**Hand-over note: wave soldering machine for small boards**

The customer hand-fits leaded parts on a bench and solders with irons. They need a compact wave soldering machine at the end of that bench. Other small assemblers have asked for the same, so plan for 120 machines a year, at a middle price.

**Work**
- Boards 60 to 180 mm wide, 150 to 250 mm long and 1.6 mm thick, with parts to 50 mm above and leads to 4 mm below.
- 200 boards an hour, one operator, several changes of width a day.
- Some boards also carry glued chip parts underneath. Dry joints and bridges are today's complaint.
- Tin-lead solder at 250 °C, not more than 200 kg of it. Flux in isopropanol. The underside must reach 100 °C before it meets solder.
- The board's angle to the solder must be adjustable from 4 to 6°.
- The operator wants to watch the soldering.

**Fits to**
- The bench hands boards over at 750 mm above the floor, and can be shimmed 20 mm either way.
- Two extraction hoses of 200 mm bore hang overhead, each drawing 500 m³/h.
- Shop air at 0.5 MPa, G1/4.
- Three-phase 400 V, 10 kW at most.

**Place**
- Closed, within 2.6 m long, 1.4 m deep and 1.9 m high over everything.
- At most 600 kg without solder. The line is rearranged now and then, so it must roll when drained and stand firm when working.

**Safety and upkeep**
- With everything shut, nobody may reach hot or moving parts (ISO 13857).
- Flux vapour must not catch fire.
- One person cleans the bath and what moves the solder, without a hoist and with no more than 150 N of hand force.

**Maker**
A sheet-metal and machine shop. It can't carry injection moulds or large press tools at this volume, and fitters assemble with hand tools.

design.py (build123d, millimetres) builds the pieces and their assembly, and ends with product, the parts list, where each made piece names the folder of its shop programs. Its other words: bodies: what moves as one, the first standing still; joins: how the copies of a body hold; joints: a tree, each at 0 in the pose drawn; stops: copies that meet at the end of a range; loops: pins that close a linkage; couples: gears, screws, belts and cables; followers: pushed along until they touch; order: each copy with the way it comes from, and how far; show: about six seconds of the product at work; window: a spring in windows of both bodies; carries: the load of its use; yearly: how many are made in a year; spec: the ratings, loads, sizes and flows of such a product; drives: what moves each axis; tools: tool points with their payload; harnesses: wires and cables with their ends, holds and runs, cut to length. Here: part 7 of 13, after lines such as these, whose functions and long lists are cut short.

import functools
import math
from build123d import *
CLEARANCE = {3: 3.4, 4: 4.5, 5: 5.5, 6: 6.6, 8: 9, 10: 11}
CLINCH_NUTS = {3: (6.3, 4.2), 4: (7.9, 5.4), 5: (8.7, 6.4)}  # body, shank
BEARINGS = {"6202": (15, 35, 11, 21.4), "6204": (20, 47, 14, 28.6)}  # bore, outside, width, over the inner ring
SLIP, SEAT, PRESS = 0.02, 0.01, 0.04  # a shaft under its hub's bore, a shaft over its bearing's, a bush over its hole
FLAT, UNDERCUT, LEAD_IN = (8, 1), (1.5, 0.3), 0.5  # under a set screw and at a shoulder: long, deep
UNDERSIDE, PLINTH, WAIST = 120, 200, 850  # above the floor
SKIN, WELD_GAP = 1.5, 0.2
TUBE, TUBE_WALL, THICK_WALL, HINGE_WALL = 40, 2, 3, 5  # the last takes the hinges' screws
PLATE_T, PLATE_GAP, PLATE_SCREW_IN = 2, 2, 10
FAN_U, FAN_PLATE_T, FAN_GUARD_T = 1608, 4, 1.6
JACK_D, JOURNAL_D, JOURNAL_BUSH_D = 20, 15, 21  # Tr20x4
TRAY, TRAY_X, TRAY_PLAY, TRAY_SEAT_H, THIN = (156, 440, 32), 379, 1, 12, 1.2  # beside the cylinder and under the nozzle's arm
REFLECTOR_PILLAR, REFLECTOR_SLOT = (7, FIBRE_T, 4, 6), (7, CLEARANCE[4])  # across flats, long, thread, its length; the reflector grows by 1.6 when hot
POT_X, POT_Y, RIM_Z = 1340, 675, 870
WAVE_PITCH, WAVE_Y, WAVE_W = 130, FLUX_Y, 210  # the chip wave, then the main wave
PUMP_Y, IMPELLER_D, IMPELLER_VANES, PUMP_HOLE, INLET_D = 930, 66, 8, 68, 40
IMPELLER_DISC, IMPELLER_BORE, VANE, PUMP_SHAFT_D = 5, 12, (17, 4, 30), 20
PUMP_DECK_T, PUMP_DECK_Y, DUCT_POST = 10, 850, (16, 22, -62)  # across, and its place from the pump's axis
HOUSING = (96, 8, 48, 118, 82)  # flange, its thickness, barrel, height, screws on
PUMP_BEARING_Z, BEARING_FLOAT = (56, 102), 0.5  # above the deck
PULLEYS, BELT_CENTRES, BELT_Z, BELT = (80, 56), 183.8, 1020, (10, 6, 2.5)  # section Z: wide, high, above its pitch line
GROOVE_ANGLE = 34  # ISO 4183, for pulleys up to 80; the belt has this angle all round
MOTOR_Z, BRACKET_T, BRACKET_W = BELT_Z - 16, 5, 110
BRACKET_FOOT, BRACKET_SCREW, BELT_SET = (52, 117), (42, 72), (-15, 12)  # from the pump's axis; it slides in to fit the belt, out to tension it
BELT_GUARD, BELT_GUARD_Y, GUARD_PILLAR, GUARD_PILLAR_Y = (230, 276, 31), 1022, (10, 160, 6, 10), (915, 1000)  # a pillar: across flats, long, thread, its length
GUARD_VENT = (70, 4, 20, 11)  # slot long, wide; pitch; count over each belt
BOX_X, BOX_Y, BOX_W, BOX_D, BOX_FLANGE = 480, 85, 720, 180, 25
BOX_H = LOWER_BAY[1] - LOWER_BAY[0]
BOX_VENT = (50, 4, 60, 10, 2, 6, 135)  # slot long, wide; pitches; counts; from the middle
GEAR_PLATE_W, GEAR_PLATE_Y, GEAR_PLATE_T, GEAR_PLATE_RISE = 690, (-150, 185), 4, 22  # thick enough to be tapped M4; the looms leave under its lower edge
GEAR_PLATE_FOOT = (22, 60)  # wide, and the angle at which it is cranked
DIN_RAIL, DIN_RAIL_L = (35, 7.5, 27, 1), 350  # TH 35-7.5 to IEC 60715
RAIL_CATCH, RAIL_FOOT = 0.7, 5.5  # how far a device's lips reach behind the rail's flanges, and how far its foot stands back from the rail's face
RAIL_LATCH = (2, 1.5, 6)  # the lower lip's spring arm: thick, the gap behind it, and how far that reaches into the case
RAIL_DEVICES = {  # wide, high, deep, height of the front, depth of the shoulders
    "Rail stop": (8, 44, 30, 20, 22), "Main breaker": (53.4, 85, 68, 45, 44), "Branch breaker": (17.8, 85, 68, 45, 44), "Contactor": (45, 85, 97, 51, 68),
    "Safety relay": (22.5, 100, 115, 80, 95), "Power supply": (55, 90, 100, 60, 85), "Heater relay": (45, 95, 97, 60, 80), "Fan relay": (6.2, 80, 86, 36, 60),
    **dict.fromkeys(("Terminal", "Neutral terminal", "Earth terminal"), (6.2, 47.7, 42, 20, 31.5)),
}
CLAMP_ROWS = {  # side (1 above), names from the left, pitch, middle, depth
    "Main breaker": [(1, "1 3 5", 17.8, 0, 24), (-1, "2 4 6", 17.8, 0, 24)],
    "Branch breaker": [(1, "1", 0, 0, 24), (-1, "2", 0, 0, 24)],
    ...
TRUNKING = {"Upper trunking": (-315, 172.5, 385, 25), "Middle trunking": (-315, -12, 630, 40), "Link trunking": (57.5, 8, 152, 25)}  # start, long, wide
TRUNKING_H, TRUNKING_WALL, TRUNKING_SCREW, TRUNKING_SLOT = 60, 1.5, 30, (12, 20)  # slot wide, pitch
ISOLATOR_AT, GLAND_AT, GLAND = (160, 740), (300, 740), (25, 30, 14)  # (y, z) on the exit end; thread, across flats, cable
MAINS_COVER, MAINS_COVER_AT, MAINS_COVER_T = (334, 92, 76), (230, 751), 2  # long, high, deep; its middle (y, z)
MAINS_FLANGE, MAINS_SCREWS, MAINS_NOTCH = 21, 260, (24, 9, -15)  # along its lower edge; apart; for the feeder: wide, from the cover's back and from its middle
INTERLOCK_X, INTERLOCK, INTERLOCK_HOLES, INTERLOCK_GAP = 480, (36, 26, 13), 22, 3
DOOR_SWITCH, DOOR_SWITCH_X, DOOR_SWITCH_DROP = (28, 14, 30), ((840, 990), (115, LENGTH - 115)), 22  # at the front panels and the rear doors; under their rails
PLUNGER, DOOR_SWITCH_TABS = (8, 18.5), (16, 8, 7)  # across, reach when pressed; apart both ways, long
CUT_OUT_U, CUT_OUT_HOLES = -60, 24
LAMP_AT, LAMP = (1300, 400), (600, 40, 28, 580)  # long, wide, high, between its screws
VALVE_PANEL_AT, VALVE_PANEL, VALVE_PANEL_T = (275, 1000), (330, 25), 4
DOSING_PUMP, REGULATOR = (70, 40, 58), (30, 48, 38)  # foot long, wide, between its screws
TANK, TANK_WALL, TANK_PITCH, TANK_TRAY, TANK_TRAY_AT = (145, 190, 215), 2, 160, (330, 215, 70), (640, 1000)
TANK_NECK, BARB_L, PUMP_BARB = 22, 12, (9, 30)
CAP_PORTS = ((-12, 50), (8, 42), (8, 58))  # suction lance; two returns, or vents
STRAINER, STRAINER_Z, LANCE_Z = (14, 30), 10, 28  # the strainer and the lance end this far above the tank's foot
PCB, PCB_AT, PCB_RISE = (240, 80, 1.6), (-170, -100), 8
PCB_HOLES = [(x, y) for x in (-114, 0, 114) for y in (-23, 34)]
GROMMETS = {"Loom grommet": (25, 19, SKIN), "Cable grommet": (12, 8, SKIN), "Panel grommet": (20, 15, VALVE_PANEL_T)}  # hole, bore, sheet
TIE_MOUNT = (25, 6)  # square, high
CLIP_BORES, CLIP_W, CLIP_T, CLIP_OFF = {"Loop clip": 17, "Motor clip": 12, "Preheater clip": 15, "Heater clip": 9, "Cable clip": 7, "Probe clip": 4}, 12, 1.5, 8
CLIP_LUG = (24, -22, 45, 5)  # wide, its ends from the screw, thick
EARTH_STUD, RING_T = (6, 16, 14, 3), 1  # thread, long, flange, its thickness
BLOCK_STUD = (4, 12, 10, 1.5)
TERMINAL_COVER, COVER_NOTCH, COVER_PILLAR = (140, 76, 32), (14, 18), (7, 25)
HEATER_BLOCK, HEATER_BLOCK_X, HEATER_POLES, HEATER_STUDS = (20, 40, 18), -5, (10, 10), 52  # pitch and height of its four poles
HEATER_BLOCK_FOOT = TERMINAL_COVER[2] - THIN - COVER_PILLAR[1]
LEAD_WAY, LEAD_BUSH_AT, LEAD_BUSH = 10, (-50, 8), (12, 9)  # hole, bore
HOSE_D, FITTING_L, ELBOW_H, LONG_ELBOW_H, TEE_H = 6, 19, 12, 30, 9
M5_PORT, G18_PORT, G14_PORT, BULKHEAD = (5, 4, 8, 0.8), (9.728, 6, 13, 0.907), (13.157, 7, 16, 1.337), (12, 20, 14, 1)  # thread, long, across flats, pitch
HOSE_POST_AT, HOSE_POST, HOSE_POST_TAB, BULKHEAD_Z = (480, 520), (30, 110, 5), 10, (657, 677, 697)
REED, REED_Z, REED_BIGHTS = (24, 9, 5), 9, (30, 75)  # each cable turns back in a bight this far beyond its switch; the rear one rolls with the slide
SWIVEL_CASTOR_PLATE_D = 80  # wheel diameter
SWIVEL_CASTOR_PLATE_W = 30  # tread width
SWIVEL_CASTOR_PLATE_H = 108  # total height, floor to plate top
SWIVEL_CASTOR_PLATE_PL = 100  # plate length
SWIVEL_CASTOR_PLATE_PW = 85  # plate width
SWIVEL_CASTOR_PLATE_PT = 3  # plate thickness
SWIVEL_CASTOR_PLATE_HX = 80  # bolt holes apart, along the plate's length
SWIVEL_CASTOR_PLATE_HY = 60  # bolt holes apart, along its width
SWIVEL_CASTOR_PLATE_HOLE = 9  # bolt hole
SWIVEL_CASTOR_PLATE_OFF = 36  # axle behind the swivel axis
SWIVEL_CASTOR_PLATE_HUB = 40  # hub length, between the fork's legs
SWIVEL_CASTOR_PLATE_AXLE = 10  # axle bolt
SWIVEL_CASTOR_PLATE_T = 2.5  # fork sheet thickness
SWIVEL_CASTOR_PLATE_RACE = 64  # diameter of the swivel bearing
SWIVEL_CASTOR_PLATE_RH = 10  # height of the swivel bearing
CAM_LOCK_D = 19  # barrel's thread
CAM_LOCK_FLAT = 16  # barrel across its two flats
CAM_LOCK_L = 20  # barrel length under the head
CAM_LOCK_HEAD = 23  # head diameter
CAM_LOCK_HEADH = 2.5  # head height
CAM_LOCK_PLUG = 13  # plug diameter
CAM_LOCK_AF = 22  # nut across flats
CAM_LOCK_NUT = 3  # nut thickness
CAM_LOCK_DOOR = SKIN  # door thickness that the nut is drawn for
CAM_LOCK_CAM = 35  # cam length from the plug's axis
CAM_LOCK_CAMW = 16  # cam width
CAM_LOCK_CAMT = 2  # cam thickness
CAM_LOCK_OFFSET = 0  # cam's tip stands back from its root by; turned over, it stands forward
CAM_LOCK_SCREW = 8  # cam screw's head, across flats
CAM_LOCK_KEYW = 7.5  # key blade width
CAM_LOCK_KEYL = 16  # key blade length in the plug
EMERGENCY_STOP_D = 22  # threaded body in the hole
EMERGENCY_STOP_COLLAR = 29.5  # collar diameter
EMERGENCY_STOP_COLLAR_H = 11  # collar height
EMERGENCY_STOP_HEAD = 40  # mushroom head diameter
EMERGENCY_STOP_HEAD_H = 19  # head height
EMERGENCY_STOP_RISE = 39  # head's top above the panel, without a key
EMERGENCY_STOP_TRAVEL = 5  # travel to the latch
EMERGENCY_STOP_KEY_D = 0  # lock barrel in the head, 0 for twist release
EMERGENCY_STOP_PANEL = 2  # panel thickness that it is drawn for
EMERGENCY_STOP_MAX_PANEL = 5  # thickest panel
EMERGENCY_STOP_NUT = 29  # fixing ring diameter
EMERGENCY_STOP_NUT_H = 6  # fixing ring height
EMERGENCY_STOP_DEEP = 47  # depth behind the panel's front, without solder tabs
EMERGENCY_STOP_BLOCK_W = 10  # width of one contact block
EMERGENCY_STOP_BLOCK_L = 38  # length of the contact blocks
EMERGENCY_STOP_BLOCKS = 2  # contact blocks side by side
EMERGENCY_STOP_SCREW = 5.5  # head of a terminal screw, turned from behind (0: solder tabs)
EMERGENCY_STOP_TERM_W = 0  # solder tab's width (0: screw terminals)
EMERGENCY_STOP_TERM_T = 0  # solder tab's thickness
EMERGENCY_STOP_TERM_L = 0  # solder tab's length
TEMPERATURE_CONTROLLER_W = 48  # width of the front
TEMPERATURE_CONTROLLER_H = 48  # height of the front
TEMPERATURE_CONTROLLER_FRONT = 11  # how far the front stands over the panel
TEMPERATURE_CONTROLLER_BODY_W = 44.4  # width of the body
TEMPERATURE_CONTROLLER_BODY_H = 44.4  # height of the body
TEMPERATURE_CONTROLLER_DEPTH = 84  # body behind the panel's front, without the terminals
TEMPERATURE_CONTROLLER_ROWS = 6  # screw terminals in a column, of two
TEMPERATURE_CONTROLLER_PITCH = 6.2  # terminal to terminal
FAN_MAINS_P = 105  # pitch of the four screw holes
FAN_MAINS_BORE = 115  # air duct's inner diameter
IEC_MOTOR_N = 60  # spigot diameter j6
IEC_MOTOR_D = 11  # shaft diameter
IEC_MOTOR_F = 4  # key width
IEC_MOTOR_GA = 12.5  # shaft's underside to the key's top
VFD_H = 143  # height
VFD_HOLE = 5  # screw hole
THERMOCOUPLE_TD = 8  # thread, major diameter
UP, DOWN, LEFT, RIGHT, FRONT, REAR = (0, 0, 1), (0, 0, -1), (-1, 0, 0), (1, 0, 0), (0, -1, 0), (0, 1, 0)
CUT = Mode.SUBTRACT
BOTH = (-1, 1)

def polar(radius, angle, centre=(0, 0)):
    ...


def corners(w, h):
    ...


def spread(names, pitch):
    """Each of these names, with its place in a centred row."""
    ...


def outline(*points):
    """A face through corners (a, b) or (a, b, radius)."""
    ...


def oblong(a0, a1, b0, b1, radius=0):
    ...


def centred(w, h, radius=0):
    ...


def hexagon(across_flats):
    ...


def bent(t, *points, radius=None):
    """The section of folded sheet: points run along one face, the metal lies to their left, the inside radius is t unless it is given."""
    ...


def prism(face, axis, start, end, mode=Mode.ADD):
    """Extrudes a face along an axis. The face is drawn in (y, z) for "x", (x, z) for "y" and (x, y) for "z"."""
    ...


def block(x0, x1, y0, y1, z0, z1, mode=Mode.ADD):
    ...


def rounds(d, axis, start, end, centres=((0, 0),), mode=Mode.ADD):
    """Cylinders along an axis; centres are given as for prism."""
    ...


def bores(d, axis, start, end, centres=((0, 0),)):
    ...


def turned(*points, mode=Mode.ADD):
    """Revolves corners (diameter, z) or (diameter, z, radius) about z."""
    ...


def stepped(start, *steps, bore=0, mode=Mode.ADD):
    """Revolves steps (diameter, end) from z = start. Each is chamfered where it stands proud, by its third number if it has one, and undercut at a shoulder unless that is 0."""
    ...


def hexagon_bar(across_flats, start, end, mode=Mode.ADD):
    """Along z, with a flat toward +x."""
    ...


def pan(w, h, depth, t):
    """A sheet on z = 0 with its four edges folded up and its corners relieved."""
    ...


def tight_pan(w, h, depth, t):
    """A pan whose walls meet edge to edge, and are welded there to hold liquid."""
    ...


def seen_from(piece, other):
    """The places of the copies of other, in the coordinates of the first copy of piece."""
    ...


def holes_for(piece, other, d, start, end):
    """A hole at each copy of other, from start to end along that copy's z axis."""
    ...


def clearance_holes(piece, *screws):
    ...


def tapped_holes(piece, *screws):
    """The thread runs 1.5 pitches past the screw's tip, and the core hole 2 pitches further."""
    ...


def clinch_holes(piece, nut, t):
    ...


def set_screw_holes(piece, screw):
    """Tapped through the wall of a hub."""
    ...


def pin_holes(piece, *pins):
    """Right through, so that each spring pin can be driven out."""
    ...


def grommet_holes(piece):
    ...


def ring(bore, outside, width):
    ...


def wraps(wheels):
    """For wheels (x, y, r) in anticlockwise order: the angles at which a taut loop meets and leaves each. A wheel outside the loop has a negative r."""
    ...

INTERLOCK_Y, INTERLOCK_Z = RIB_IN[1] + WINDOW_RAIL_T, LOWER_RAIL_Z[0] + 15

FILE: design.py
def make_impeller():
    """Radial vanes under a disc that runs in the duct's lid; the solder comes in from below."""
    long, thick, high = VANE
    with BuildPart() as impeller:
        rounds(IMPELLER_D, "z", -IMPELLER_DISC, 0)
        CounterSinkHole(IMPELLER_BORE / 2, IMPELLER_BORE / 2 + LEAD_IN, counter_sink_angle=90)
        with BuildSketch(Plane.XY.offset(-IMPELLER_DISC)), PolarLocations((IMPELLER_D - long - 1) / 2, IMPELLER_VANES):
            SlotOverall(long, thick)
        extrude(amount=-high)
    return impeller.part


def pulley(pitch_d, bore, foot, *hub):
    """A rim about z = 0 with a groove for belt section Z, on the steps of a hub."""
    wide, high, over = BELT
    rim, root = pitch_d + 2 * over, wide / 2 - (high + 3) * math.tan(math.radians(GROOVE_ANGLE / 2))
    stepped(foot, *hub, (rim, 8), bore=bore)
    turned((rim, -wide / 2), (rim - 2 * (high + 3), -root), (rim - 2 * (high + 3), root), (rim, wide / 2), mode=CUT)


def make_pump_pulley():
    foot = RIM_Z + PUMP_DECK_T + PUMP_BEARING_Z[1] + BEARINGS["6202"][2] - BELT_Z
    with BuildPart() as wheel:
        pulley(PULLEYS[0], JOURNAL_D, foot, (21, foot + 7, 0), (34, -8))
        pin_holes("Pump pulley", "Pump pulley pin")
    return wheel.part


KEYWAY_TOP = IEC_MOTOR_GA - IEC_MOTOR_D / 2 + 0.3  # DIN 6885


def make_motor_pulley():
    foot = MOTOR_Z + 5 - BELT_Z
    with BuildPart() as wheel:
        pulley(PULLEYS[1], IEC_MOTOR_D, foot, (30, -8, 0))
        block(0, KEYWAY_TOP, -IEC_MOTOR_F / 2, IEC_MOTOR_F / 2, foot, 8, CUT)
        set_screw_holes("Motor pulley", "Motor pulley screw")
    return wheel.part


def make_pump_belt():
    wide, high, over = BELT
    narrow = wide / 2 - high * math.tan(math.radians(GROOVE_ANGLE / 2))
    section = outline((over, -wide / 2), (over, wide / 2), (over - high, narrow), (over - high, -narrow))
    wheels = [(0, 0, PULLEYS[0] / 2), (BELT_CENTRES, 0, PULLEYS[1] / 2)]
    with BuildPart() as belt:
        for (x, y, r), (meets, leaves) in zip(wheels, wraps(wheels)):
            first, last = [section.moved(Pos(x, y) * Rot(0, 0, angle) * Pos(r, 0) * Plane.XZ.location) for angle in (meets, leaves)]
            revolve(first, Axis((x, y, 0), UP), leaves - meets)
            extrude(last, amount=math.sqrt(BELT_CENTRES**2 - (wheels[0][2] - wheels[1][2]) ** 2), dir=polar(1, leaves + 90))
    return belt.part


def make_motor_bracket():
    foot, (tip, back), travel = RIM_Z + PUMP_DECK_T - MOTOR_Z, [y - BELT_CENTRES for y in BRACKET_FOOT], BELT_SET[1] - BELT_SET[0]
    with BuildPart() as bracket:
        prism(bent(BRACKET_T, (tip, foot), (back, foot), (back, 0), (50, 0)), "x", -BRACKET_W / 2, BRACKET_W / 2)
        bores(IEC_MOTOR_N + 0.2, "z", 0, BRACKET_T)  # IEC 63 B14
        clearance_holes("Motor bracket", "Pump motor screw")
        with BuildSketch(Plane.XY.offset(foot)):
            with Locations((0, -BELT_CENTRES - BELT_SET[0])):  # clears the pump's flange when slid in
                Circle(HOUSING[0] / 2 + 1)
            with Locations(*[(i * BRACKET_SCREW[0], BRACKET_SCREW[1] - BELT_CENTRES - sum(BELT_SET) / 2) for i in BOTH]):
                SlotCenterToCenter(travel, CLEARANCE[6], rotation=90)
        extrude(amount=BRACKET_T, mode=CUT)
    return bracket.part


def make_belt_guard():
    with BuildPart() as guard:
        pan(*BELT_GUARD, THIN)
        with BuildSketch(), GridLocations(WAVE_PITCH, GUARD_VENT[2], 2, GUARD_VENT[3]):
            SlotOverall(*GUARD_VENT[:2])
        extrude(amount=THIN, mode=CUT)
        clearance_holes("Belt guard", "Guard screw")
    return guard.part


def make_guard_pillar():
    return hexagon_pillar(*GUARD_PILLAR)


def make_reflector_pillar():
    return hexagon_pillar(*REFLECTOR_PILLAR)


def hexagon_pillar(across, long, d, deep):
    with BuildPart() as pillar:
        hexagon_bar(across, 0, long)
        rounds(d, "z", -deep, 0)
        bores(d, "z", long - deep - 2, long)
    return pillar.part


# ---- Pieces: electric box, valves and tanks ----
def make_electric_box():
    half, (long, wide, pitch_x, pitch_y, columns, rows, off) = BOX_W / 2, BOX_VENT
    with BuildPart() as box:
        prism(bent(SKIN, (half + BOX_FLANGE, 0), (half, 0), (half, -BOX_D), (-half, -BOX_D), (-half, 0), (-half - BOX_FLANGE, 0)), "y", -BOX_H / 2, BOX_H / 2)
        with BuildSketch(Plane.ZY), Locations((-BOX_D / 2, -off), (-BOX_D / 2, off)), GridLocations(pitch_x, pitch_y, columns, rows):
            SlotOverall(long, wide)
        extrude(amount=BOX_W, both=True, mode=CUT)
        holes_for("Electric box", "Box nut", CLINCH_NUTS[5][1], -SKIN, 0)
        grommet_holes("Electric box")
    return box.part


def make_box_cover():
    with BuildPart() as cover:
        pan(BOX_W + 2 * BOX_FLANGE, BOX_H - 4, 12, SKIN)
        clearance_holes("Box cover", "Box screw")
    return cover.part


def make_gear_plate():
    half, t, (foot, angle) = GEAR_PLATE_W / 2, GEAR_PLATE_T, GEAR_PLATE_FOOT
    side = [(half, -GEAR_PLATE_RISE), (half - foot, -GEAR_PLATE_RISE), (half - foot - (GEAR_PLATE_RISE - t) / math.tan(math.radians(angle)), -t)]
    with BuildPart() as plate:
        prism(bent(t, *[(-x, z) for x, z in side], *side[::-1]), "y", *GEAR_PLATE_Y)
        clearance_holes("Gear plate", "Box screw")
        tapped_holes("Gear plate", "Gear screw")
        holes_for("Gear plate", "Board pillar", 3, -t, 0)
    return plate.part


def make_device_rail():
    wide, high, foot, t = DIN_RAIL
    half = [(foot / 2, 0), (foot / 2, high - t), (wide / 2, high - t), (wide / 2, high), (foot / 2 - t, high), (foot / 2 - t, t)]
    with BuildPart() as rail:
        prism(outline(*half, *[(-y, z) for y, z in half[::-1]]), "x", 0, DIN_RAIL_L)
        clearance_holes("Device rail", "Gear screw")
    return rail.part


def clamps(name):
    """The mouth of each of a device's wire clamps."""
    high = RAIL_DEVICES[name][1] if name in RAIL_DEVICES else VFD_H - 5 * VFD_HOLE
    return {pin: (x + off, side * high / 2, z) for side, pins, pitch, x, z in CLAMP_ROWS[name] for pin, off in spread(pins, pitch)}


def make_rail_device(name):
    """Its lips snap over the flanges of a 35 mm rail along x, whose face is z = 0; the terminals open to +y and -y."""
    wide, high, deep, nose, shoulder = RAIL_DEVICES[name]
    arm, gap, reach = RAIL_LATCH
    groove, lip, behind = DIN_RAIL[0] / 2 + 0.1, DIN_RAIL[0] / 2 - RAIL_CATCH, -DIN_RAIL[3] - 0.05
    half = [(groove, 0), (groove, behind), (lip, behind), (lip, behind - 1), (groove + 0.5, -RAIL_FOOT), (high / 2, -RAIL_FOOT), (high / 2, shoulder), (nose / 2, shoulder), (nose / 2, deep)]
    with BuildPart() as case:
        prism(outline(*half, *[(-y, z) for y, z in half[::-1]]), "x", -wide / 2, wide / 2)
        with Locations((0, -groove - arm - gap / 2)):
            Box(wide, gap, 2 * reach, mode=Mode.SUBTRACT)
        for x, y, z in clamps(name).values() if name in CLAMP_ROWS else ():
            bores(4.4, "y", y, y - math.copysign(9, y), [(x, z)])
            bores(4, "z", shoulder - 3, shoulder, [(x, y - math.copysign(6, y))])  # for the screwdriver
        if "breaker" in name:
            prism(outline((-4, deep), (12, deep), (14, deep + 9, 1), (8, deep + 11, 1)), "x", 2 - wide / 2, wide / 2 - 2)  # toggle
    return case.part


def make_mains_gland():
    d, flats, cable = GLAND
    with BuildPart() as gland:
        turned((0, -9), (d, -9), (d, 12), (flats - 1, 12), (flats - 1, 30, 6), (0, 30))
        prism(hexagon(flats), "z", 0, 8)
        prism(hexagon(flats), "z", 12, 21)
        Hole(cable / 2)
    return gland.part


def make_mains_cover():
    """Shuts in the isolator, the supply's cores and the earth studs, and is earthed by its screws. The feeder leaves by a notch whose mouth the corner post closes."""
    (long, high, deep), t, (wide, back, z) = MAINS_COVER, MAINS_COVER_T, MAINS_NOTCH
    with BuildPart() as cover:
        tight_pan(*MAINS_COVER, t)
        block(t - long / 2, long / 2 - t, -high / 2, t - high / 2, deep - 3 * t, deep, CUT)
        prism(bent(t, (-high / 2 - MAINS_FLANGE, deep - t), (-high / 2, deep - t), (-high / 2, deep / 2)), "x", t + WELD_GAP - long / 2, long / 2 - t - WELD_GAP)
        prism(oblong(z - wide / 2, z + wide / 2, back, 2 * deep, wide / 2), "x", -long / 2, t - long / 2, CUT)
        tapped_holes("Mains cover", "Mains cover screw")
    return cover.part


def thin_nut(d, flats, start, end):
    with BuildPart() as nut:
        prism(hexagon(flats), "z", start, end)
        Hole(d / 2)
    return nut.part


def make_gland_nut():
    return thin_nut(GLAND[0], 32, -SKIN - 6, -SKIN)


def make_thermocouple_nut():
    return thin_nut(THERMOCOUPLE_TD, 13, 0, 4)


def make_thermal_cutout():
    with BuildPart() as switch:
        prism(centred(CUT_OUT_HOLES + 8, 10, 4), "z", 0, 1)
        turned((0, 0), (16.2, 0), (16.2, 4.5), (15, 4.5), (15, 13, 0.5), (0, 13))
        with Locations((0, 0, 17.5)), GridLocations(8, 0, 2, 1):  # tabs 6.3 x 0.8
            Box(0.8, 6.3, 9)
        clearance_holes("Thermal cutout", "Cutout screw")
    return switch.part


def make_interlock_switch():
    holes = [(i * INTERLOCK_HOLES / 2, 0) for i in BOTH]
    with BuildPart() as switch:
        prism(centred(*INTERLOCK[:2], 2), "z", 0, INTERLOCK[2])
        with Locations((0, 0, INTERLOCK[2])), Locations(*holes):
            CounterBoreHole(CLEARANCE[4] / 2, 4.2, 4)
    return switch.part


def make_interlock_magnet():
    return make_interlock_switch()


def make_interlock_bracket():
    foot = WAIST - INTERLOCK_Z
    with BuildPart() as bracket:
        prism(bent(PLATE_T, (foot, 20), (foot, -PLATE_T), (12, -PLATE_T)), "x", -20, 20)
        tapped_holes("Interlock bracket", "Interlock screw")
    return bracket.part


def make_switch_bracket():
    wide, high, _ = DOOR_SWITCH
    with BuildPart() as bracket:
        prism(bent(PLATE_T, (DOOR_SWITCH_DROP, 6 - TUBE), (DOOR_SWITCH_DROP, 0), (-high, 0)), "x", -wide / 2 - 10, wide / 2 + 10)
        prism(centred(wide + 0.2, high + 0.2), "z", -PLATE_T, 0, CUT)
    return bracket.part


def make_door_switch():
    """Both contacts are closed while the door holds the plunger in."""
    (wide, high, deep), (across, apart, long) = DOOR_SWITCH, DOOR_SWITCH_TABS
    with BuildPart() as switch:
        prism(centred(wide, high), "z", -deep, 0)
        prism(centred(wide + 4, high + 4), "z", 0, 2)
        for i in BOTH:  # barbs behind the bracket
            prism(outline((i * (wide / 2 - 0.5), -PLATE_T), (i * (wide / 2 + 0.6), -PLATE_T), (i * (wide / 2 - 0.5), -9)), "y", -4, 4)
        with Locations((0, 0, -deep - long / 2)), GridLocations(across, apart, 2, 2):
            Box(4.8, 0.8, long)
        bores(PLUNGER[0] + 0.1, "z", -deep / 2, 2)
    return switch.part


def make_door_switch_plunger():
    with BuildPart() as plunger:
        stepped(-DOOR_SWITCH[2] / 2, PLUNGER)
    return plunger.part


def make_lamp_base():
    long, wide, _, holes = LAMP
    with BuildPart() as base:
        prism(centred(long, wide, 4), "z", 0, 2)
        prism(centred(holes - 24, wide), "z", 2, 10)
        clinch_holes("Lamp base", "Lamp nut", 2)
    return base.part


def make_lamp_diffuser():
    _, wide, high, holes = LAMP
    with BuildPart() as diffuser:
        prism(outline((-wide / 2, 10), (wide / 2, 10), (wide / 2, high, 16), (-wide / 2, high, 16)), "x", 12 - holes / 2, holes / 2 - 12)
        offset(amount=-1.5, openings=diffuser.faces().sort_by(Axis.Z)[0])
    return diffuser.part


def make_valve_panel():
    wide, deep = VALVE_PANEL
    with BuildPart() as panel:
        prism(bent(VALVE_PANEL_T, (wide / 2, -deep), (wide / 2, 0), (-wide / 2, 0), (-wide / 2, -deep)), "y", -BOX_H / 2, BOX_H / 2)
        tapped_holes("Valve panel", "Air valve screw", "Valve panel screw", "Tee screw")
        grommet_holes("Valve panel")
    return panel.part

def make_dosing_pump():
    long, wide, holes = DOSING_PUMP
    with BuildPart() as pump:
        prism(centred(long, wide, 4), "z", 0, 3)
        prism(centred(wide, wide, 4), "z", 3, 46)
        rounds(28, "y", wide / 2, wide / 2 + 42, [(0, 24)])
        for d, mode in ((HOSE_D, Mode.ADD), (3, CUT)):  # barbs for tube of 4 bore
            rounds(d, "y", -wide / 2 - BARB_L, -wide / 2, [(i * PUMP_BARB[0], PUMP_BARB[1]) for i in BOTH], mode)
        bores(CLEARANCE[4], "z", 0, 3, [(i * holes / 2, 0) for i in BOTH])
    return pump.part


def make_spray_regulator():
    wide, long, holes = REGULATOR
    with BuildPart() as regulator:
        prism(centred(wide, long, 3), "z", 0, 3)
        prism(centred(wide, 26, 3), "z", 3, 30)
        turned((0, 30), (20, 30), (20, 45), (25, 45), (24, 65, 2), (0, 65))
        for i in BOTH:
            bores(G18_PORT[0], "x", i * 7, i * wide / 2, [(0, TEE_H)])  # G1/8
        bores(3, "x", -7, 7, [(0, TEE_H)])
        bores(CLEARANCE[4], "z", 0, 3, [(0, i * holes / 2) for i in BOTH])
    return regulator.part


def make_tank_tray():
    with BuildPart() as tray:
        tight_pan(*TANK_TRAY, THIN)
    return tray.part


def make_tank():
    wide, long, high = TANK
    with BuildPart() as tank:
        prism(centred(wide, long, 22), "z", 0, high)
        fillet(tank.edges().filter_by(Plane.XY), 12)
        rounds(45, "z", high, high + TANK_NECK, [(0, 50)])
        prism(outline((15, high), (15, high + 40, 12), (-80, high + 40, 12), (-80, high), (-66, high), (-66, high + 26, 6), (1, high + 26, 6), (1, high)), "x", -11, 11)
        extrude(centred(wide - 2 * TANK_WALL, long - 2 * TANK_WALL, 22 - TANK_WALL).moved(Pos(0, 0, 4 * TANK_WALL)), amount=high - 8 * TANK_WALL, dir=UP, mode=CUT)
        bores(45 - 2 * TANK_WALL, "z", high / 2, high + TANK_NECK, [(0, 50)])
    return tank.part


def make_tank_cap():
    top = TANK[2] + TANK_NECK
    with BuildPart() as cap:
        rounds(51, "z", top - 16, top + 3, [(0, 50)])
        bores(45, "z", top - 16, top, [(0, 50)])
        rounds(HOSE_D, "z", top, top + BARB_L, CAP_PORTS)
        rounds(HOSE_D, "z", LANCE_Z, top, CAP_PORTS[:1])
        bores(HOSE_D - 2, "z", 0, top + BARB_L, CAP_PORTS)
    return cap.part


def make_strainer():
    (d, long), seat = STRAINER, LANCE_Z - STRAINER_Z
    with BuildPart() as strainer:
        turned((0, 0), (d, 0), (d, seat), (HOSE_D + 3, long), (HOSE_D - PRESS, long), (HOSE_D - PRESS, seat), (HOSE_D - 2, seat), (HOSE_D - 2, 2), (0, 2))
        block(-d, d, -3, 3, 2, seat - 2, CUT)
    return strainer.part


def make_control_board():
    with BuildPart() as board:
        prism(centred(*PCB[:2]), "z", 0, PCB[2])
        bores(3.2, "z", 0, PCB[2], PCB_HOLES)
    return board.part


def make_board_pillar():
    with BuildPart() as pillar:
        prism(hexagon(5.5), "z", 0, PCB_RISE)
        rounds(3, "z", -6, 0)
        bores(3, "z", PCB_RISE - 6, PCB_RISE)
    return pillar.part


def trunking_slots(long):
    count = long // TRUNKING_SLOT[1] - 1
    return [long / 2 + (k - (count - 1) / 2) * TRUNKING_SLOT[1] for k in range(count)]


def make_trunking(name):
    """Slotted wiring duct along x. Its fingers are broken out where the link meets it."""
    (_, _, long, wide), t, slot = TRUNKING[name], TRUNKING_WALL, TRUNKING_SLOT[0]
    with BuildPart() as duct:
        block(0, long, -wide / 2, wide / 2, 0, TRUNKING_H)
        block(0, long, t - wide / 2, wide / 2 - t, t, TRUNKING_H, CUT)
        with Locations(*[(x, 0, 8) for x in trunking_slots(long)]):
            Box(slot, wide, TRUNKING_H, align=(Align.CENTER, Align.CENTER, Align.MIN), mode=CUT)
        bores(CLEARANCE[4], "z", 0, t, [(TRUNKING_SCREW, 0), (long - TRUNKING_SCREW, 0)])
        if name != "Link trunking":
            _, _, link, across = TRUNKING["Link trunking"]
            prism(oblong(-t, link + t, -across / 2, across / 2).moved(seen_from(name, "Link trunking")[0]), "z", 8, TRUNKING_H, CUT)
    return duct.part


def make_trunking_lid(name):
    (_, _, long, wide), t = TRUNKING[name], TRUNKING_WALL
    with BuildPart() as lid:
        block(0, long, -wide / 2, wide / 2, TRUNKING_H, TRUNKING_H + t)
        for i in BOTH:
            block(0, long, i * (wide / 2 - t), i * (wide / 2 - t - 1), TRUNKING_H - 3, TRUNKING_H)
    return lid.part


# ---- Pieces: what holds and ends the wires and hoses ----
def make_grommet(name):
    hole, bore, sheet = GROMMETS[name]
    with BuildPart() as grommet:
        turned((bore, -3), (hole - 1, -3), (hole + 1, 0), (hole, 0), (hole, sheet), (hole + 4, sheet), (hole + 4, sheet + 2, 1.5), (bore, sheet + 2))
    return grommet.part


def make_tie_mount():
    square, high = TIE_MOUNT
    with BuildPart() as mount:
        prism(centred(square, square, 2), "z", 0, 2)
        prism(outline((-7, 2), (7, 2), (5, high), (-5, high)), "y", -9, 9)
        block(-2.8, 2.8, -9, 9, 2, high - 2, CUT)
    return mount.part


def clip_eye(name):
    """(y, z) of the bundle in a P-clip."""
    return -CLIP_BORES[name] / 2 - CLIP_OFF, CLIP_BORES[name] / 2 + CLIP_T


def make_clip(name):
    with BuildPart() as clip:
        rounds(CLIP_BORES[name] + 2 * CLIP_T, "x", -CLIP_W / 2, CLIP_W / 2, [clip_eye(name)])
        block(-CLIP_W / 2, CLIP_W / 2, clip_eye(name)[0], CLIP_W / 2, 0, CLIP_T)
        bores(CLIP_BORES[name], "x", -CLIP_W, CLIP_W, [clip_eye(name)])
        bores(CLEARANCE[5], "z", 0, CLIP_T)
    return clip.part


def make_clip_lug():
    wide, tip, root, t = CLIP_LUG
    with BuildPart() as lug:
        prism(outline((-wide / 2, tip, 5), (wide / 2, tip, 5), (wide / 2, root), (-wide / 2, root)), "z", -t, 0)
        bores(5, "z", -t, 0)
    return lug.part


def weld_stud(d, length, flange, thick):
    with BuildPart() as stud:
        turned((0, 0), (flange, 0), (flange, thick), (d, thick), (d, length - 0.5), (d - 1, length), (0, length))
    return stud.part


def make_earth_stud():
    return weld_stud(*EARTH_STUD)


def make_block_stud():
    return weld_stud(*BLOCK_STUD)


def make_heater_block():
    (long, wide, high), (pitch, z) = HEATER_BLOCK, HEATER_POLES
    with BuildPart() as porcelain:
        prism(centred(long, HEATER_STUDS + 12, 3), "z", 0, HEATER_BLOCK_FOOT)
        prism(centred(long, wide), "z", 0, high)
        for d, deep in ((CLEARANCE[BLOCK_STUD[0]], high), (BLOCK_STUD[2] + 0.4, BLOCK_STUD[3] + 0.2)):
            bores(d, "z", 0, deep, [(0, i * HEATER_STUDS / 2) for i in BOTH])
        for i in BOTH:
            bores(5.5, "x", i, i * long / 2, [(y, z) for _, y in spread("L1 L2 L3 N", pitch)])
            bores(5, "z", high - 3, high, [(i * long / 4, y) for _, y in spread("L1 L2 L3 N", pitch)])
    return porcelain.part


def make_cover_pillar():
    return thin_nut(4, COVER_PILLAR[0], 0, COVER_PILLAR[1])


def make_terminal_cover():
    (long, _, high), (wide, deep) = TERMINAL_COVER, COVER_NOTCH
    with BuildPart() as cover:
        pan(*TERMINAL_COVER, THIN)
        prism(oblong(-wide / 2, wide / 2, high - deep, high + wide, 5), "x", long / 2 - THIN, long / 2, CUT)
        clearance_holes("Terminal cover", "Cover screw")
    return cover.part


def make_lead_bush():
    hole, bore = LEAD_BUSH
    with BuildPart() as bush:
        turned((bore, -5), (hole - 0.2, -5), (hole - 0.2, 0), (hole + 4, 0), (hole + 4, 3, 1), (bore, 3, 1))
    return bush.part


def make_hose_post():
    wide, high, t = HOSE_POST
    with BuildPart() as post:
        prism(outline((-wide / 2, 0), (wide / 2, 0), (wide / 2, high, 8), (-wide / 2, high, 8)), "y", 0, t)
        block(-HOSE_POST_TAB / 2, HOSE_POST_TAB / 2, 0, t, -SKIN, 0)
        holes_for("Hose post", "Bulkhead union", BULKHEAD[0], -t, 0)
    return post.part


def nipple(port):
    """A threaded stub under a hexagon that seats on z = 0."""
    d, length, flats, _ = port
    rounds(d, "z", -length, 0)
    prism(hexagon(flats), "z", 0, 4)


def push_in_fitting(port):
    with BuildPart() as fitting:
        nipple(port)
        turned((0, 4), (11.8, 4), (11.8, FITTING_L - 2.5), (8, FITTING_L - 2.5), (8, FITTING_L - 1), (11, FITTING_L - 1), (11, FITTING_L), (0, FITTING_L))
        bores(HOSE_D, "z", 4, FITTING_L)
        bores(HOSE_D - 2, "z", -port[1], 4)
    return fitting.part


def push_in_elbow(port, high):
    """The tube goes in from +x."""
    with BuildPart() as elbow:
        nipple(port)
        turned((0, 4), (12, 4), (12, high + 8, 2), (0, high + 8))
        rounds(11, "x", 0, FITTING_L - 2.5, [(0, high)])
        rounds(9, "x", 0, FITTING_L, [(0, high)])
        bores(HOSE_D, "x", -3, FITTING_L, [(0, high)])
        bores(min(port[0] / 2, HOSE_D - 2), "z", -port[1], high)
    return elbow.part


def make_port_fitting():
    return push_in_fitting(G18_PORT)


def make_bulkhead_union():
    with BuildPart() as union:
        add(push_in_fitting(BULKHEAD))
        bores(HOSE_D, "z", -BULKHEAD[1], -5)
    return union.part


def make_port_elbow():
    return push_in_elbow(M5_PORT, ELBOW_H)


def make_supply_elbow():
    return push_in_elbow(G14_PORT, LONG_ELBOW_H)


def make_port_plug():
    with BuildPart() as plug:
        nipple(G18_PORT)
        prism(hexagon(5), "z", 0, 4, CUT)
    return plug.part


def make_silencer():
    with BuildPart() as silencer:
        nipple(G18_PORT)
        turned((0, 4), (11, 4), (9, 15), (4, 15), (4, 20), (0, 20))
        bores(4, "z", -G18_PORT[1], 12)
    return silencer.part


def make_hose_tee():
    """It lies on z = 0, with its run along x and its branch toward +y."""
    with BuildPart() as tee:
        prism(oblong(-7, 7, -7, 7, 2), "z", 0, TEE_H + 7)
        prism(oblong(-4, 4, -14, 0, 3), "z", 0, TEE_H)
        for d, mode in ((12, Mode.ADD), (HOSE_D, CUT)):
            rounds(d, "x", -FITTING_L, FITTING_L, [(0, TEE_H)], mode)
            rounds(d, "y", 6.5, FITTING_L, [(0, TEE_H)], mode)
        bores(HOSE_D - 2, "y", 0, 6.5, [(0, TEE_H)])
        clearance_holes("Hose tee", "Tee screw")
    return tee.part


def make_reed_switch():
    with BuildPart() as switch:
        prism(centred(*REED[:2], 1), "z", 0, REED[2])
        Hole(CLEARANCE[3] / 2)
    return switch.part


def make_fan_guard():
    t, holes = FAN_GUARD_T, corners(FAN_MAINS_P, FAN_MAINS_P)
    with BuildPart() as guard:
        for d in range(FAN_MAINS_BORE, 30, -16):
            add(ring(d - t, d + t, t))
        for i in BOTH:
            prism(centred(math.dist(holes[0], holes[3]), t).rotate(Axis.Z, i * 45), "z", 0, t)
        rounds(8, "z", 0, t, holes)
        bores(CLEARANCE[4], "z", 0, t, holes)
    return guard.part


# ---- Pieces: catalogue units ----
def make_castor_plate():
    with BuildPart() as plate:
        with Locations((0, 0, -SWIVEL_CASTOR_PLATE_PT / 2)):
            Box(SWIVEL_CASTOR_PLATE_PL, SWIVEL_CASTOR_PLATE_PW, SWIVEL_CASTOR_PLATE_PT)
        fillet(plate.edges().filter_by(Axis.Z), 2.5 * SWIVEL_CASTOR_PLATE_PT)
        with GridLocations(SWIVEL_CASTOR_PLATE_HX, SWIVEL_CASTOR_PLATE_HY, 2, 2):
            Hole(SWIVEL_CASTOR_PLATE_HOLE / 2)
        with Locations((0, 0, -SWIVEL_CASTOR_PLATE_PT)):  # upper ball race
            Cone(0.36 * SWIVEL_CASTOR_PLATE_RACE, 0.46 * SWIVEL_CASTOR_PLATE_RACE, 0.45 * SWIVEL_CASTOR_PLATE_RH, rotation=(180, 0, 0), align=(Align.CENTER, Align.CENTER, Align.MIN))
        floor = SWIVEL_CASTOR_PLATE_PT + SWIVEL_CASTOR_PLATE_RH + SWIVEL_CASTOR_PLATE_T
        with Locations((0, 0, -floor / 2 - 0.2)):  # king pin, riveted under the fork
            Cylinder(SWIVEL_CASTOR_PLATE_AXLE / 2 + 1, floor + 0.4 - SWIVEL_CASTOR_PLATE_PT)
        with Locations((0, 0, -floor - 0.2)):
            Cone(0.8 * SWIVEL_CASTOR_PLATE_AXLE + 1, 0.6 * SWIVEL_CASTOR_PLATE_AXLE, 0.3 * SWIVEL_CASTOR_PLATE_AXLE, rotation=(180, 0, 0), align=(Align.CENTER, Align.CENTER, Align.MIN))
        Cylinder(0.8 * SWIVEL_CASTOR_PLATE_AXLE, SWIVEL_CASTOR_PLATE_PT, mode=Mode.SUBTRACT)  # the pin's head lies sunk in the plate
    return plate.part


def make_swivel_castor_plate_fork():
    top, axle = -SWIVEL_CASTOR_PLATE_PT - SWIVEL_CASTOR_PLATE_RH, SWIVEL_CASTOR_PLATE_D / 2 - SWIVEL_CASTOR_PLATE_H
    with BuildPart() as fork:
        with BuildSketch(Plane.YZ):  # bent sheet: a crown and two legs
            with Locations((0, top - SWIVEL_CASTOR_PLATE_H)):
                RectangleRounded(SWIVEL_CASTOR_PLATE_HUB + 2 * SWIVEL_CASTOR_PLATE_T, 2 * SWIVEL_CASTOR_PLATE_H, 2.5 * SWIVEL_CASTOR_PLATE_T)
                RectangleRounded(SWIVEL_CASTOR_PLATE_HUB, 2 * SWIVEL_CASTOR_PLATE_H - 2 * SWIVEL_CASTOR_PLATE_T, 1.5 * SWIVEL_CASTOR_PLATE_T, mode=Mode.SUBTRACT)
        extrude(amount=2 * SWIVEL_CASTOR_PLATE_D, both=True)
        with BuildSketch(Plane.XZ):  # outline from the side
            with Locations((-SWIVEL_CASTOR_PLATE_OFF, axle)):
                Circle(1.3 * SWIVEL_CASTOR_PLATE_AXLE)
            with Locations((0, top - SWIVEL_CASTOR_PLATE_RH / 2)):
                Rectangle(SWIVEL_CASTOR_PLATE_RACE, SWIVEL_CASTOR_PLATE_RH)
            make_hull()
        extrude(amount=SWIVEL_CASTOR_PLATE_D, both=True, mode=Mode.INTERSECT)
        with Locations((0, 0, top)):  # lower ball race
            Cone(SWIVEL_CASTOR_PLATE_RACE / 2, 0.46 * SWIVEL_CASTOR_PLATE_RACE, 0.5 * SWIVEL_CASTOR_PLATE_RH, align=(Align.CENTER, Align.CENTER, Align.MIN))
        with Locations((0, 0, top)):
            Cylinder(SWIVEL_CASTOR_PLATE_AXLE / 2 + 1.1, 3 * SWIVEL_CASTOR_PLATE_RH, mode=Mode.SUBTRACT)
        with Locations(Location((-SWIVEL_CASTOR_PLATE_OFF, 0, axle), (90, 0, 0))):
            Cylinder(SWIVEL_CASTOR_PLATE_AXLE / 2, SWIVEL_CASTOR_PLATE_HUB + 2 * SWIVEL_CASTOR_PLATE_T + 1.6 * SWIVEL_CASTOR_PLATE_AXLE)
        for side in (-1, 1):  # bolt head and nut
            with BuildSketch(Plane((-SWIVEL_CASTOR_PLATE_OFF, side * (SWIVEL_CASTOR_PLATE_HUB / 2 + SWIVEL_CASTOR_PLATE_T), axle), (1, 0, 0), (0, side, 0))):
                RegularPolygon(0.8 * SWIVEL_CASTOR_PLATE_AXLE, 6, major_radius=False)
            extrude(amount=0.65 * SWIVEL_CASTOR_PLATE_AXLE)
    return fork.part


def make_swivel_castor_plate_wheel():
    with BuildPart() as wheel:
        with Locations(Location((-SWIVEL_CASTOR_PLATE_OFF, 0, SWIVEL_CASTOR_PLATE_D / 2 - SWIVEL_CASTOR_PLATE_H), (90, 0, 0))):
            Cylinder(SWIVEL_CASTOR_PLATE_D / 2, SWIVEL_CASTOR_PLATE_W)
        fillet(wheel.edges().filter_by(GeomType.CIRCLE), 0.16 * SWIVEL_CASTOR_PLATE_W)
        for side in (-1, 1):
            with Locations(Location((-SWIVEL_CASTOR_PLATE_OFF, side * SWIVEL_CASTOR_PLATE_W / 2, SWIVEL_CASTOR_PLATE_D / 2 - SWIVEL_CASTOR_PLATE_H), (90, 0, 0))):
                Cylinder(0.38 * SWIVEL_CASTOR_PLATE_D, 0.06 * SWIVEL_CASTOR_PLATE_W, mode=Mode.SUBTRACT)  # the rim lies in from the tread
                Cylinder(0.33 * SWIVEL_CASTOR_PLATE_D, 0.6 * SWIVEL_CASTOR_PLATE_W, mode=Mode.SUBTRACT)
        with Locations(Location((-SWIVEL_CASTOR_PLATE_OFF, 0, SWIVEL_CASTOR_PLATE_D / 2 - SWIVEL_CASTOR_PLATE_H), (90, 0, 0))):
            Cylinder(0.9 * SWIVEL_CASTOR_PLATE_AXLE + 2, SWIVEL_CASTOR_PLATE_HUB - 0.4)
            Cylinder(SWIVEL_CASTOR_PLATE_AXLE / 2 + 0.1, 2 * SWIVEL_CASTOR_PLATE_HUB, mode=Mode.SUBTRACT)
    return wheel.part


def make_cam_lock_barrel():
    with BuildPart() as barrel:
        Cylinder(CAM_LOCK_D / 2, CAM_LOCK_L, align=(Align.CENTER, Align.CENTER, Align.MAX))
        Box(CAM_LOCK_D, CAM_LOCK_FLAT, 2 * CAM_LOCK_L, mode=Mode.INTERSECT)
        Cylinder(CAM_LOCK_HEAD / 2, CAM_LOCK_HEADH, align=(Align.CENTER, Align.CENTER, Align.MIN))
        chamfer(barrel.edges().group_by(Axis.Z)[-1], 0.4 * CAM_LOCK_HEADH)
        Cylinder(CAM_LOCK_PLUG / 2 + 0.05, 3 * CAM_LOCK_L, mode=Mode.SUBTRACT)
    return barrel.part


def make_cam_lock_plug():
    root = -CAM_LOCK_L - 0.2  # the cam's near side
    with BuildPart() as plug:
        with Locations((0, 0, CAM_LOCK_HEADH)):
            Cylinder(CAM_LOCK_PLUG / 2, CAM_LOCK_HEADH + CAM_LOCK_L + 0.2, align=(Align.CENTER, Align.CENTER, Align.MAX))
            Box(2.3, CAM_LOCK_KEYW + 0.3, 2 * CAM_LOCK_KEYL + 1, mode=Mode.SUBTRACT)  # keyway
        with BuildSketch(Plane.XY.offset(root - CAM_LOCK_CAMT)):
            Circle(CAM_LOCK_CAMW / 2)
            Rectangle(CAM_LOCK_CAMW / 2 + 4, CAM_LOCK_CAMW, align=(Align.MIN, Align.CENTER))
        extrude(amount=CAM_LOCK_CAMT)
        with Locations((CAM_LOCK_CAMW / 2 + 2, 0, root)):  # the step of an offset cam
            Box(CAM_LOCK_CAMT, CAM_LOCK_CAMW, CAM_LOCK_OFFSET + CAM_LOCK_CAMT, align=(Align.MIN, Align.CENTER, Align.MAX))
        with Locations((CAM_LOCK_CAMW / 2 + 2, 0, root - CAM_LOCK_OFFSET)):
            Box(CAM_LOCK_CAM - CAM_LOCK_CAMW / 2 - 2, CAM_LOCK_CAMW, CAM_LOCK_CAMT, align=(Align.MIN, Align.CENTER, Align.MAX))
        fillet(plug.edges().filter_by(Axis.Z).group_by(Axis.X)[-1], 3)
        with BuildSketch(Plane.XY.offset(root - 5.5)):
            RegularPolygon(CAM_LOCK_SCREW / 2, 6, major_radius=False)
        extrude(amount=5.5 - CAM_LOCK_CAMT)  # the cam's screw
    return plug.part


def make_cam_lock_nut():
    with BuildPart() as nut:
        with BuildSketch(Plane.XY.offset(-CAM_LOCK_DOOR - CAM_LOCK_NUT)):
            RegularPolygon(CAM_LOCK_AF / 2, 6, major_radius=False)
            Circle(CAM_LOCK_D / 2 + 0.05, mode=Mode.SUBTRACT)
        extrude(amount=CAM_LOCK_NUT)
    return nut.part


def make_emergency_stop_body():
    with BuildPart() as body:
        Cylinder(EMERGENCY_STOP_COLLAR / 2, EMERGENCY_STOP_COLLAR_H, align=(Align.CENTER, Align.CENTER, Align.MIN))
        fillet(body.edges().group_by(Axis.Z)[-1], 1.2)
        Cylinder(EMERGENCY_STOP_D / 2, EMERGENCY_STOP_MAX_PANEL + EMERGENCY_STOP_NUT_H + 2, rotation=(180, 0, 0), align=(Align.CENTER, Align.CENTER, Align.MIN))
        with Locations((0, 0, EMERGENCY_STOP_COLLAR_H)):
            Cylinder(0.41 * EMERGENCY_STOP_D + 0.15, 2 * EMERGENCY_STOP_TRAVEL + 2, mode=Mode.SUBTRACT)  # the head's stem slides here
    return body.part


def make_emergency_stop_head():
    with BuildPart() as head:
        with Locations((0, 0, EMERGENCY_STOP_RISE - EMERGENCY_STOP_HEAD_H / 2)):
            Cylinder(EMERGENCY_STOP_HEAD / 2, EMERGENCY_STOP_HEAD_H)
        fillet(head.edges().group_by(Axis.Z)[-1], 0.5 * EMERGENCY_STOP_HEAD_H)
        fillet(head.edges().group_by(Axis.Z)[0], 1.5)
        with Locations((0, 0, EMERGENCY_STOP_COLLAR_H - 0.8)):
            Cylinder(0.41 * EMERGENCY_STOP_D, EMERGENCY_STOP_RISE - EMERGENCY_STOP_COLLAR_H - 2, align=(Align.CENTER, Align.CENTER, Align.MIN))
        if EMERGENCY_STOP_KEY_D:
            with Locations((0, 0, EMERGENCY_STOP_RISE - 1)):
                Cylinder(EMERGENCY_STOP_KEY_D / 2, 5, align=(Align.CENTER, Align.CENTER, Align.MIN))
            with Locations((0, 0, EMERGENCY_STOP_RISE + 4)):
                Box(2, 0.55 * EMERGENCY_STOP_KEY_D, 6, mode=Mode.SUBTRACT)  # keyway
        else:
            with BuildSketch(Plane.XY.offset(EMERGENCY_STOP_RISE)):  # arrows that show the way to turn
                for a in (0, 120, 240):
                    SlotArc(CenterArc((0, 0), 0.19 * EMERGENCY_STOP_HEAD, a, 60), 0.035 * EMERGENCY_STOP_HEAD)
                    with Locations(Location((0.19 * EMERGENCY_STOP_HEAD * math.cos(math.radians(a)), 0.19 * EMERGENCY_STOP_HEAD * math.sin(math.radians(a)), 0), (0, 0, a + 30))):
                        RegularPolygon(0.07 * EMERGENCY_STOP_HEAD, 3)
            extrude(amount=-0.7, mode=Mode.SUBTRACT)
    return head.part


def make_emergency_stop_nut():
    with BuildPart() as nut:
        with Locations((0, 0, -EMERGENCY_STOP_PANEL - EMERGENCY_STOP_NUT_H / 2)):
            Cylinder(EMERGENCY_STOP_NUT / 2, EMERGENCY_STOP_NUT_H)
            with PolarLocations(EMERGENCY_STOP_NUT / 2, 12):
                Cylinder(0.05 * EMERGENCY_STOP_NUT, EMERGENCY_STOP_NUT_H, mode=Mode.SUBTRACT)
            Cylinder(EMERGENCY_STOP_D / 2, EMERGENCY_STOP_NUT_H, mode=Mode.SUBTRACT)
    return nut.part


def make_emergency_stop_contacts():
    top = -EMERGENCY_STOP_MAX_PANEL - EMERGENCY_STOP_NUT_H - 2
    with BuildPart() as contacts:
        with Locations((0, 0, top - 3)):
            Box(EMERGENCY_STOP_COLLAR, EMERGENCY_STOP_COLLAR, 6)  # coupling on the body's end
        fillet(contacts.edges().filter_by(Axis.Z), 2)
        with Locations((0, 0, (top - 6 - EMERGENCY_STOP_DEEP) / 2)):
            with GridLocations(EMERGENCY_STOP_BLOCK_W, 0, EMERGENCY_STOP_BLOCKS, 1):
                Box(EMERGENCY_STOP_BLOCK_W - 0.3, EMERGENCY_STOP_BLOCK_L, EMERGENCY_STOP_DEEP + top - 6)
        if EMERGENCY_STOP_SCREW:
            with GridLocations(EMERGENCY_STOP_BLOCK_W, EMERGENCY_STOP_BLOCK_L, EMERGENCY_STOP_BLOCKS, 2):
                with Locations((0, 0, 8 - EMERGENCY_STOP_DEEP)):
                    Box(4.5, 12, 4.5, mode=Mode.SUBTRACT)  # the wire goes in at the block's end
            with GridLocations(EMERGENCY_STOP_BLOCK_W, EMERGENCY_STOP_BLOCK_L - 10, EMERGENCY_STOP_BLOCKS, 2):
                with Locations((0, 0, -EMERGENCY_STOP_DEEP)):
                    Cylinder(EMERGENCY_STOP_SCREW / 2 + 0.5, 6, mode=Mode.SUBTRACT)
                with Locations((0, 0, 2.2 - EMERGENCY_STOP_DEEP)):
                    Cylinder(EMERGENCY_STOP_SCREW / 2, 2.4)  # terminal screw, sunk
                with Locations((0, 0, 1 - EMERGENCY_STOP_DEEP)):
                    Box(EMERGENCY_STOP_SCREW, 1, 1.6, mode=Mode.SUBTRACT)
        else:
            with Locations((0, 0, -EMERGENCY_STOP_DEEP - EMERGENCY_STOP_TERM_L / 2)):
                with GridLocations(EMERGENCY_STOP_BLOCK_W, EMERGENCY_STOP_BLOCK_L - 1.6 * EMERGENCY_STOP_TERM_W, EMERGENCY_STOP_BLOCKS, 2):
                    Box(EMERGENCY_STOP_TERM_W, EMERGENCY_STOP_TERM_T, EMERGENCY_STOP_TERM_L)
    return contacts.part


def make_temperature_controller_case():
    key = 0.15 * min(TEMPERATURE_CONTROLLER_W, TEMPERATURE_CONTROLLER_H)
    with BuildPart() as case:
        with Locations((0, 0, TEMPERATURE_CONTROLLER_FRONT / 2)):
            Box(TEMPERATURE_CONTROLLER_W, TEMPERATURE_CONTROLLER_H, TEMPERATURE_CONTROLLER_FRONT)
        chamfer(case.edges().group_by(Axis.Z)[-1], 1.5)
        with Locations((0, 0.13 * TEMPERATURE_CONTROLLER_H, TEMPERATURE_CONTROLLER_FRONT)):
            Box(0.86 * TEMPERATURE_CONTROLLER_W, 0.64 * TEMPERATURE_CONTROLLER_H, 1.2, mode=Mode.SUBTRACT)  # window
        with Locations((0, -0.35 * TEMPERATURE_CONTROLLER_H, TEMPERATURE_CONTROLLER_FRONT)):
            with GridLocations(0.21 * TEMPERATURE_CONTROLLER_W, 0, 4, 1):
                Box(1.1 * key, 0.7 * key, 1.2)  # keys: set, shift, down, up
        with Locations((0, 0, -TEMPERATURE_CONTROLLER_DEPTH / 2)):
            Box(TEMPERATURE_CONTROLLER_BODY_W, TEMPERATURE_CONTROLLER_BODY_H, TEMPERATURE_CONTROLLER_DEPTH)
        for side in (-1, 1):
            with Locations((side * (TEMPERATURE_CONTROLLER_BODY_W / 2 - 5), 0, -TEMPERATURE_CONTROLLER_DEPTH)):
                Box(10, TEMPERATURE_CONTROLLER_ROWS * TEMPERATURE_CONTROLLER_PITCH, 10, mode=Mode.SUBTRACT)
                with GridLocations(0, TEMPERATURE_CONTROLLER_PITCH, 1, TEMPERATURE_CONTROLLER_ROWS + 1):
                    Box(10, 0.9, 10)  # ribs between the terminals
        with Locations((0, 0, -TEMPERATURE_CONTROLLER_DEPTH - 5)):
            Box(TEMPERATURE_CONTROLLER_BODY_W, TEMPERATURE_CONTROLLER_BODY_H, 10, mode=Mode.SUBTRACT)
    return case.part


def make_temperature_controller_terminals():
    with BuildPart() as terminals:
        with Locations((0, 0, -TEMPERATURE_CONTROLLER_DEPTH + 4.5)):
            with GridLocations(TEMPERATURE_CONTROLLER_BODY_W - 9, TEMPERATURE_CONTROLLER_PITCH, 2, TEMPERATURE_CONTROLLER_ROWS):
                Box(7, TEMPERATURE_CONTROLLER_PITCH - 1.2, 1)
        with Locations((0, 0, -TEMPERATURE_CONTROLLER_DEPTH + 3)):
            with GridLocations(TEMPERATURE_CONTROLLER_BODY_W - 9, TEMPERATURE_CONTROLLER_PITCH, 2, TEMPERATURE_CONTROLLER_ROWS):
                Cylinder(2.5, 2)
        with Locations((0, 0, -TEMPERATURE_CONTROLLER_DEPTH + 2)):
            with GridLocations(TEMPERATURE_CONTROLLER_BODY_W - 9, TEMPERATURE_CONTROLLER_PITCH, 2, TEMPERATURE_CONTROLLER_ROWS):
                Box(5, 0.8, 1.6, mode=Mode.SUBTRACT)
    return terminals.part
